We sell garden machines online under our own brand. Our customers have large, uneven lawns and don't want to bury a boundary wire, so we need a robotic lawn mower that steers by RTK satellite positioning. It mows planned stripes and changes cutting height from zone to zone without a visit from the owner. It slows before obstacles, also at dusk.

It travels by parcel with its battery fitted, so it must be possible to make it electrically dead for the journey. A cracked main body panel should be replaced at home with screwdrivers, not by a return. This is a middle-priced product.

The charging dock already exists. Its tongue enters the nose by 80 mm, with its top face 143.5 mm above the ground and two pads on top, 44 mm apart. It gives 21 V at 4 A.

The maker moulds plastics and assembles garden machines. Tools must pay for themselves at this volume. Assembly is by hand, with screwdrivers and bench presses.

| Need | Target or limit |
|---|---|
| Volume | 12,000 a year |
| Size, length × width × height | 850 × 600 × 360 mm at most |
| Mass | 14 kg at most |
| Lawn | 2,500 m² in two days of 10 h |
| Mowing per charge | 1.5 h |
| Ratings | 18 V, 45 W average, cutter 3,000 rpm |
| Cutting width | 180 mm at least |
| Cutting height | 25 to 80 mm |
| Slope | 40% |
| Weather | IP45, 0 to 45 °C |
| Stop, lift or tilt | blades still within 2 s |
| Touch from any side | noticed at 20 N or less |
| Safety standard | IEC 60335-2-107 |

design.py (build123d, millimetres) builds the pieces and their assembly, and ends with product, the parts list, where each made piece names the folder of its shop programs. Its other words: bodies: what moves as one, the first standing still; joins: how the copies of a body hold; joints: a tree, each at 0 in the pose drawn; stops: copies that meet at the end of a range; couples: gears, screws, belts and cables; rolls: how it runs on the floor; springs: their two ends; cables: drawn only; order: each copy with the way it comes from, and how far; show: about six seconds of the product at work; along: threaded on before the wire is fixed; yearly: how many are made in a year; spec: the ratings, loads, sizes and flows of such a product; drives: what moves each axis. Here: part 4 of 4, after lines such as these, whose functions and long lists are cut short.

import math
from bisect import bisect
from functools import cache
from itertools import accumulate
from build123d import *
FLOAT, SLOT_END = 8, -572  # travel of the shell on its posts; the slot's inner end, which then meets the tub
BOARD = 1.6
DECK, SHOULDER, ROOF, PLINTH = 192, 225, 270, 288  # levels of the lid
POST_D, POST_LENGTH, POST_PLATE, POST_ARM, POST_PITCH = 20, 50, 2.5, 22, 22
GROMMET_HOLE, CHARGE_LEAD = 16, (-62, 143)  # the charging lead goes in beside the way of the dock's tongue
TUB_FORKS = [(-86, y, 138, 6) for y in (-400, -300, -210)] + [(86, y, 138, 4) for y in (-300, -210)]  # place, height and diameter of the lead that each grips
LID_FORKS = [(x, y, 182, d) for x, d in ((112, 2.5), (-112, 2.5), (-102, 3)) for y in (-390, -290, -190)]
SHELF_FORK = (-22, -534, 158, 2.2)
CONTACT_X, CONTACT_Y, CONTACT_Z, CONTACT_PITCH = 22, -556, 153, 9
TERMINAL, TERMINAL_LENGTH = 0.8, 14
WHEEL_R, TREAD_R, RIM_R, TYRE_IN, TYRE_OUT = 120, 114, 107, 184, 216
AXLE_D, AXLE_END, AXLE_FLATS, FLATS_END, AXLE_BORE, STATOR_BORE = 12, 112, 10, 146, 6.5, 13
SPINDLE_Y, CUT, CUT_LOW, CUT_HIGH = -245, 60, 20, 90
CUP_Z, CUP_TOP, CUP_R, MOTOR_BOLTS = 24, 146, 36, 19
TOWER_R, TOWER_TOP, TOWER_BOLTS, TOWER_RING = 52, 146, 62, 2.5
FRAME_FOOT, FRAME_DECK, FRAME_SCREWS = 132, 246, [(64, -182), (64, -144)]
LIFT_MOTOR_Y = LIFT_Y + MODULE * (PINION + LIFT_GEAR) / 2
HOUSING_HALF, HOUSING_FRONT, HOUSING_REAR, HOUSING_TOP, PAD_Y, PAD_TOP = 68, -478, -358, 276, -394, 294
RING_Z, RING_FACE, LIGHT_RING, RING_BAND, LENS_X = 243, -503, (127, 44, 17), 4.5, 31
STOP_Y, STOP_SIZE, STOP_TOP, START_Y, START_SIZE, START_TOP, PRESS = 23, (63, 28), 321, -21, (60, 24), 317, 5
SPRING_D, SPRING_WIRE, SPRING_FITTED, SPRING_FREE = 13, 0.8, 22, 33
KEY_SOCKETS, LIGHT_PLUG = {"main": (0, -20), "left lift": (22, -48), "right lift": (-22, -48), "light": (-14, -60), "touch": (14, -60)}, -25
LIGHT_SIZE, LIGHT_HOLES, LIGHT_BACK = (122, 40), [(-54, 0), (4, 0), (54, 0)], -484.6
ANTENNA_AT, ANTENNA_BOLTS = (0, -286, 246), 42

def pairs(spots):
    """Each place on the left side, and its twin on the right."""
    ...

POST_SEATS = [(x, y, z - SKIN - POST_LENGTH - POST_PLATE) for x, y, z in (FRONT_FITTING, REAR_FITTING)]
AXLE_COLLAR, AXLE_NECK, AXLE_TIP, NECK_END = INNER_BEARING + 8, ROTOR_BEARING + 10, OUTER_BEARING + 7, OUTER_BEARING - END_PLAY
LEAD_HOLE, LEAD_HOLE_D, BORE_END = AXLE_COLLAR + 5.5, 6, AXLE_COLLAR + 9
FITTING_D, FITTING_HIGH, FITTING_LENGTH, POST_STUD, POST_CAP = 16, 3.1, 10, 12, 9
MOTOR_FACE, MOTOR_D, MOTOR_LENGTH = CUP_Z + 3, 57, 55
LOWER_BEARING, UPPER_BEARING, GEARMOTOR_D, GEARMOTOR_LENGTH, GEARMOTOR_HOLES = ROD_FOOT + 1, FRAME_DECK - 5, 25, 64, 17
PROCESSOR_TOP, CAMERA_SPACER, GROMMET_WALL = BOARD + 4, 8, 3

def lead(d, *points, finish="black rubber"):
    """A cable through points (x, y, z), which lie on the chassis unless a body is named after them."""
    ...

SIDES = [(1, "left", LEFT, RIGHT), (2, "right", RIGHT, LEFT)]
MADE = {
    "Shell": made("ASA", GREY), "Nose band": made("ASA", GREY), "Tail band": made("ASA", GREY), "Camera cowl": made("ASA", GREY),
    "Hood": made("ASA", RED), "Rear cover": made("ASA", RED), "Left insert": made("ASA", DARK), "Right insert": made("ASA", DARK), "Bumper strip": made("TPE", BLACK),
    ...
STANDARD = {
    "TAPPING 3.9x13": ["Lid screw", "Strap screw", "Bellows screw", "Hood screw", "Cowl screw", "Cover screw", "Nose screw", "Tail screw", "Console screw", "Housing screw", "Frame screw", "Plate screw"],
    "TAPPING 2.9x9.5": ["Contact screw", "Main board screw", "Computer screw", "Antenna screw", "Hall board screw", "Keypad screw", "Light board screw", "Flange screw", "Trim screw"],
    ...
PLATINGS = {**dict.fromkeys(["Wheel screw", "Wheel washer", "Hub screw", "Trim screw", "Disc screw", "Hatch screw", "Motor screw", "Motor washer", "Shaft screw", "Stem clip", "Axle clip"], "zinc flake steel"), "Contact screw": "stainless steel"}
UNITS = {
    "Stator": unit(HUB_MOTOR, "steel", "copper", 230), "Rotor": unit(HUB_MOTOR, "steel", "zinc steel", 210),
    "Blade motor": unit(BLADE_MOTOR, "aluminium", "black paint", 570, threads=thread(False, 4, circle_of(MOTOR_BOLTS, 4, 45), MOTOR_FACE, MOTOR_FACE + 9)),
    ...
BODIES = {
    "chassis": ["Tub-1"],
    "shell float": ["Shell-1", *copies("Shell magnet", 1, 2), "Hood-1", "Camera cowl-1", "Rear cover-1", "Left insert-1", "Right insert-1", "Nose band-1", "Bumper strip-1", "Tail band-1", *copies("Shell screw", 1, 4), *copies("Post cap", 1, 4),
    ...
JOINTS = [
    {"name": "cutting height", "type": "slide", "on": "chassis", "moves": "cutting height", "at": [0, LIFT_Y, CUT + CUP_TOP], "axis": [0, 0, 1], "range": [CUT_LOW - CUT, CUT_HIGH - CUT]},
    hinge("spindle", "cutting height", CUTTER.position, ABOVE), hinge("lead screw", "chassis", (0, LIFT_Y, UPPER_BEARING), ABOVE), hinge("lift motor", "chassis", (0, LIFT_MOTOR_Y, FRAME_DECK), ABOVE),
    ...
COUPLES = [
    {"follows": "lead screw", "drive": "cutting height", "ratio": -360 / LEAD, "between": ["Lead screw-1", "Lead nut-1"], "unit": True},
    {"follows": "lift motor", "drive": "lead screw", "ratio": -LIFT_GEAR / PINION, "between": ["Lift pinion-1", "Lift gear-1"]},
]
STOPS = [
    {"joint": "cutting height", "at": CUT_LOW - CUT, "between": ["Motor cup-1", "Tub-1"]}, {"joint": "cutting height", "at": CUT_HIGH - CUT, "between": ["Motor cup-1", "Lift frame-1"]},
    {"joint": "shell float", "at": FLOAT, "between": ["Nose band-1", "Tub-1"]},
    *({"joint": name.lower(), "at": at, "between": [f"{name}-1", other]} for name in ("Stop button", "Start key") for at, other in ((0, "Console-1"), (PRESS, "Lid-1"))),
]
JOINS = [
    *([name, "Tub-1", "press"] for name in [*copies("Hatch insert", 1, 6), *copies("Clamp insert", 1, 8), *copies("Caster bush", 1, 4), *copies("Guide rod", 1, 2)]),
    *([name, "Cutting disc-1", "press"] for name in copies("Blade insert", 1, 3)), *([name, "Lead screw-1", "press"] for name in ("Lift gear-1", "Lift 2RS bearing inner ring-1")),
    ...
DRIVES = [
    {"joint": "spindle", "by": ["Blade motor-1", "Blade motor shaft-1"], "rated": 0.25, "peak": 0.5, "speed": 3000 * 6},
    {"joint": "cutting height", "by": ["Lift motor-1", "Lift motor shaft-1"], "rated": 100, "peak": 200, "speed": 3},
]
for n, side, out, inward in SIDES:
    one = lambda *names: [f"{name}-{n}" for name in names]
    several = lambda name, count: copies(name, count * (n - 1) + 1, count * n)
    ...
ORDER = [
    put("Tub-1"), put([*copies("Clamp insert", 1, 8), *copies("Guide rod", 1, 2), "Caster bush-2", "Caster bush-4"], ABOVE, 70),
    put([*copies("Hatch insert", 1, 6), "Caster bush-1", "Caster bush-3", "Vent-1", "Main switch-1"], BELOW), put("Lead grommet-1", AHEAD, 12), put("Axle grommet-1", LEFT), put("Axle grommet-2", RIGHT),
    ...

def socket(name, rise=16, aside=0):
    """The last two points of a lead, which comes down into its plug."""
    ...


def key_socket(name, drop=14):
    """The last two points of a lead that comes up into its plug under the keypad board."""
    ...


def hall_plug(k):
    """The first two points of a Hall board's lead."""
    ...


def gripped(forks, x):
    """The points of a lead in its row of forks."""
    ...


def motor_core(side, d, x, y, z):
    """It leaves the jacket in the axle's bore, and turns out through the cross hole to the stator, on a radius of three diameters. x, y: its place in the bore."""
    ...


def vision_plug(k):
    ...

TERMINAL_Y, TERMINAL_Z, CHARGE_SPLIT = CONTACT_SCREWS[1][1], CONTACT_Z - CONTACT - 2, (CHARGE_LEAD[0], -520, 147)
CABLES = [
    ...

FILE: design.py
    # The hub motors' leads are threaded through the axles before their plugs are fitted. The jacket ends in the bore; phases and Hall wires go on alone.
    *(lead(5, (s * (AXLE_COLLAR - 6), 0, WHEEL_R), (s * AXLE_END, 0, WHEEL_R), (s * 109, 0, WHEEL_R), (s * 95, 0, 126), (s * 89, 0, 140), (s * 88, -2, 160), (s * 80, -15, 176), (s * 70, -30, 166), *socket(f"{side} wheel")) for s, side in ((1, "left"), (-1, "right"))),
    *(motor_core(s, *core) for s in (1, -1) for core in [*((1.4, x, 1.1, LEAD_HOLE + 1.3) for x in (-1.4, 0, 1.4)), (2, 0, -0.7, LEAD_HOLE - 0.5)]),
    lead(6, (14, -232, CUT + MOTOR_FACE + MOTOR_LENGTH, "cutting height"), (14, -232, 204, "cutting height"), (38, -230, 228, "cutting height"), (70, -215, 205), (74, -175, 182), (70, -105, 174), (68, -84, 163), *socket("blade", 14)),
    lead(4, (0, LIFT_MOTOR_Y, FRAME_DECK - GEARMOTOR_LENGTH), (0, LIFT_MOTOR_Y, 180), (0, -143, 170), (0, -134, 165), (1, -121, 161), (2, -110, 151), *socket("lift motor", 8)),
    lead(2.2, (CONTACT_X - TERMINAL_LENGTH, TERMINAL_Y, TERMINAL_Z), (2, TERMINAL_Y, TERMINAL_Z), (-6, -542, 154), (-14, -536, 157.4), SHELF_FORK[:3], (-29, -534, 157), (-38, -534, 153.4), (-54, -531, 150), CHARGE_SPLIT, finish="red plastic"),
    lead(2.2, (-CONTACT_X - TERMINAL_LENGTH, TERMINAL_Y, TERMINAL_Z), (-46, TERMINAL_Y + 1, TERMINAL_Z), (-59, -536, 149), CHARGE_SPLIT, finish="black plastic"),
    lead(6, CHARGE_SPLIT, *((CHARGE_LEAD[0], y, CHARGE_LEAD[1]) for y in (-503, -490, -480)), (-74, -445, 140), *gripped(TUB_FORKS, -86), (-84, -150, 156), (-68, -120, 172), *socket("charge", 18)),
    lead(4, *vision_plug(3)[::-1], (47, -378, 167), (62, -364, 168), (80, -340, 148), *gripped(TUB_FORKS, 86), (80, -135, 152), (48, -120, 166), (29, -110, 159), *socket("vision", 12)),
    lead(1, (LENS_X, LIGHT_BACK + CAMERA_SPACER + BOARD, RING_Z), (LENS_X, -460, RING_Z), (50, -380, 255), (52, -372, 232), (28, -412, 215), (26, -422, 185), *vision_plug(2), finish="white plastic"),
    lead(1.8, (0, ANTENNA_AT[1] - 10, ANTENNA_AT[2] - 3), (-1, ANTENNA_AT[1] - 10, 236), (-10, ANTENNA_AT[1] - 6, 229), (-48, -268, 225), (-64, -280, 200), (-40, -330, 178), *vision_plug(1)),
    lead(1.4, (0, PAD_Y, PAD_TOP - 3.7), (0, PAD_Y, 275), (30, -374, 262), (-44, -374, 252), (-48, -382, 228), (-14, -412, 216), (-18, -414, 185), *vision_plug(0)),
    lead(3, (LIGHT_PLUG, LIGHT_BACK + 7, RING_Z), (LIGHT_PLUG, -462, RING_Z), (-24, -432, 215), (-26, -428, 190), (-50, -428, 180), (-92, -420, 181), *gripped(LID_FORKS, -102), (-88, -150, 182), (-56, -104, 205), *key_socket("light", 24)),
    *(lead(2.5, *hall_plug(k), *way, *gripped(LID_FORKS, s * 112), (s * 98, -140, 181), (s * 60, -88, 205), *key_socket(f"{side} lift", 24))
      for k, s, side, way in ((0, 1, "left", [(120, -484, 177), (110, -475, 178), (109, -460, 179), (112, -420, 182)]), (1, -1, "right", [(-122, -431, 179), (-113, -416, 182)]))),
    lead(4.5, *key_socket("main")[::-1], (-10, -50, 234), (-36, -76, 218), (-58, -78, 200), (-62, -56, 186), (-46, -22, 182), *socket("keypad", 24)),
    lead(2.5, *hall_plug(2), (-53, -167, 260), (-53, -152, 260), (-50, -134, 258), (-38, -116, 238), *socket("home", 30)),
    lead(2.5, *hall_plug(3), (44, -184, 257), (48, -126, 256), (36, -104, 232), *key_socket("touch", 24)),
]

product = {
    "name": "RTK robotic lawn mower",
    "yearly": 12000,
    "pieces": {
        **{name: {"folder": name.lower().replace(" ", "_"), **piece} for name, piece in MADE.items()},
        **{name: {"bought": part, **({"finish": PLATINGS[name]} if name in PLATINGS else {})} for part, names in STANDARD.items() for name in names},
        **UNITS,
    },
    "bodies": BODIES,
    "joins": JOINS,
    "joints": JOINTS,
    "stops": STOPS,
    "couples": COUPLES,
    "drives": DRIVES,
    "springs": [
        *({"copy": f"Key spring-{k}", "from": ["chassis", [0, y, PLINTH]], "to": [name, [0, y, PLINTH + SPRING_FITTED]]} for k, name, y in ((1, "stop button", STOP_Y), (2, "start key", START_Y))),
        *({"copy": f"Rubber post-{k}", "from": ["chassis", [x, y, z + POST_PLATE]], "to": ["shell float", [x, y, z + POST_PLATE + POST_LENGTH - POST_CAP]]} for k, (x, y, z) in enumerate(pairs(POST_SEATS), 1)),
        {"copy": "Bellows-1", "from": ["chassis", [0, SPINDLE_Y, TOWER_TOP]], "to": ["cutting height", [0, SPINDLE_Y, CUT + CUP_Z]]},  # it only folds, with hardly any force
    ],
    "rolls": {"along": [0, -1, 0], "wheels": [[f"{side} {wheel}", f"{tyre}-{n}"] for n, side, *_ in SIDES for wheel, tyre in (("wheel", "Tyre"), ("caster wheel", "Caster tread"))]},
    # Rails: battery 18 V (15 to 21) through the main switch and a 15 A fuse; dock 21 V 4 A through the contacts and a blocking diode; 5 V 3 A and 3.3 V from the main board's converters.
    # Each hub motor (2.5 A peak) and the blade motor (5 A, 8 A peak): three half bridges on the main board, a lead with its phases and Hall sensors, and the blade motor's thermistor.
    # Lift motor: an H-bridge that limits it to 0.32 A to spare the end stops, a six-core lead with its encoder. Vision computer: 5 V and a serial line; camera, GNSS and radio antennas plug into it.
    # Stop button, start key and rear shell magnet (in three axes): Hall sensors on the keypad board, whose fourteen-core harness also serves the light ring and the Hall boards of the casters and of the front shell magnet. Cutter home: a Hall board.
    # The stop button, a lost key magnet or a tilt of 45 degrees clears a latch, which shorts the windings of wheels and blade without software until the start key is pressed; the controller stops the lift motor.
    # When both casters hang for 0.3 s, the blade is shorted without software and the wheels may back off; one hanging caster stops nothing.
    # When the shell rises, an analogue Hall sensor under its rear magnet and a comparator on the keypad board short the blade without software.
    # The controller also reads a lifted tail from its accelerometer, and slows to 0.2 m/s before what the camera sees.
    "cables": CABLES,
    "order": ORDER,
    "show": [
        {"move": {"start key": PRESS}, "seconds": 0.3},
        {"move": {"start key": 0}, "light": True, "seconds": 0.3},
        {"move": {"roll": -200, "cutting height": 25}, "seconds": 1.1},
        {"move": {"roll": -150, "left caster.turn": 180, "right caster.turn": -180, "cutting height": -35, "spindle": 720}, "seconds": 1.2},
        {"move": {"roll": 450, "spindle": 3600}, "seconds": 2.6, "steady": True},
        {"move": {"roll": 460, "shell float": FLOAT, "spindle": 3960}, "seconds": 0.3},
        {"move": {"roll": 440, "shell float": 0, "stop button": PRESS}, "seconds": 0.4},
    ],
    "spec": {"size": [None, None, None], "grams": 12000, "volts": 18, "watts": 45, "ip": 45, "run_hours": 1.5, "use": "outdoor", "celsius": [0, 45], "rpm": 3000},
}
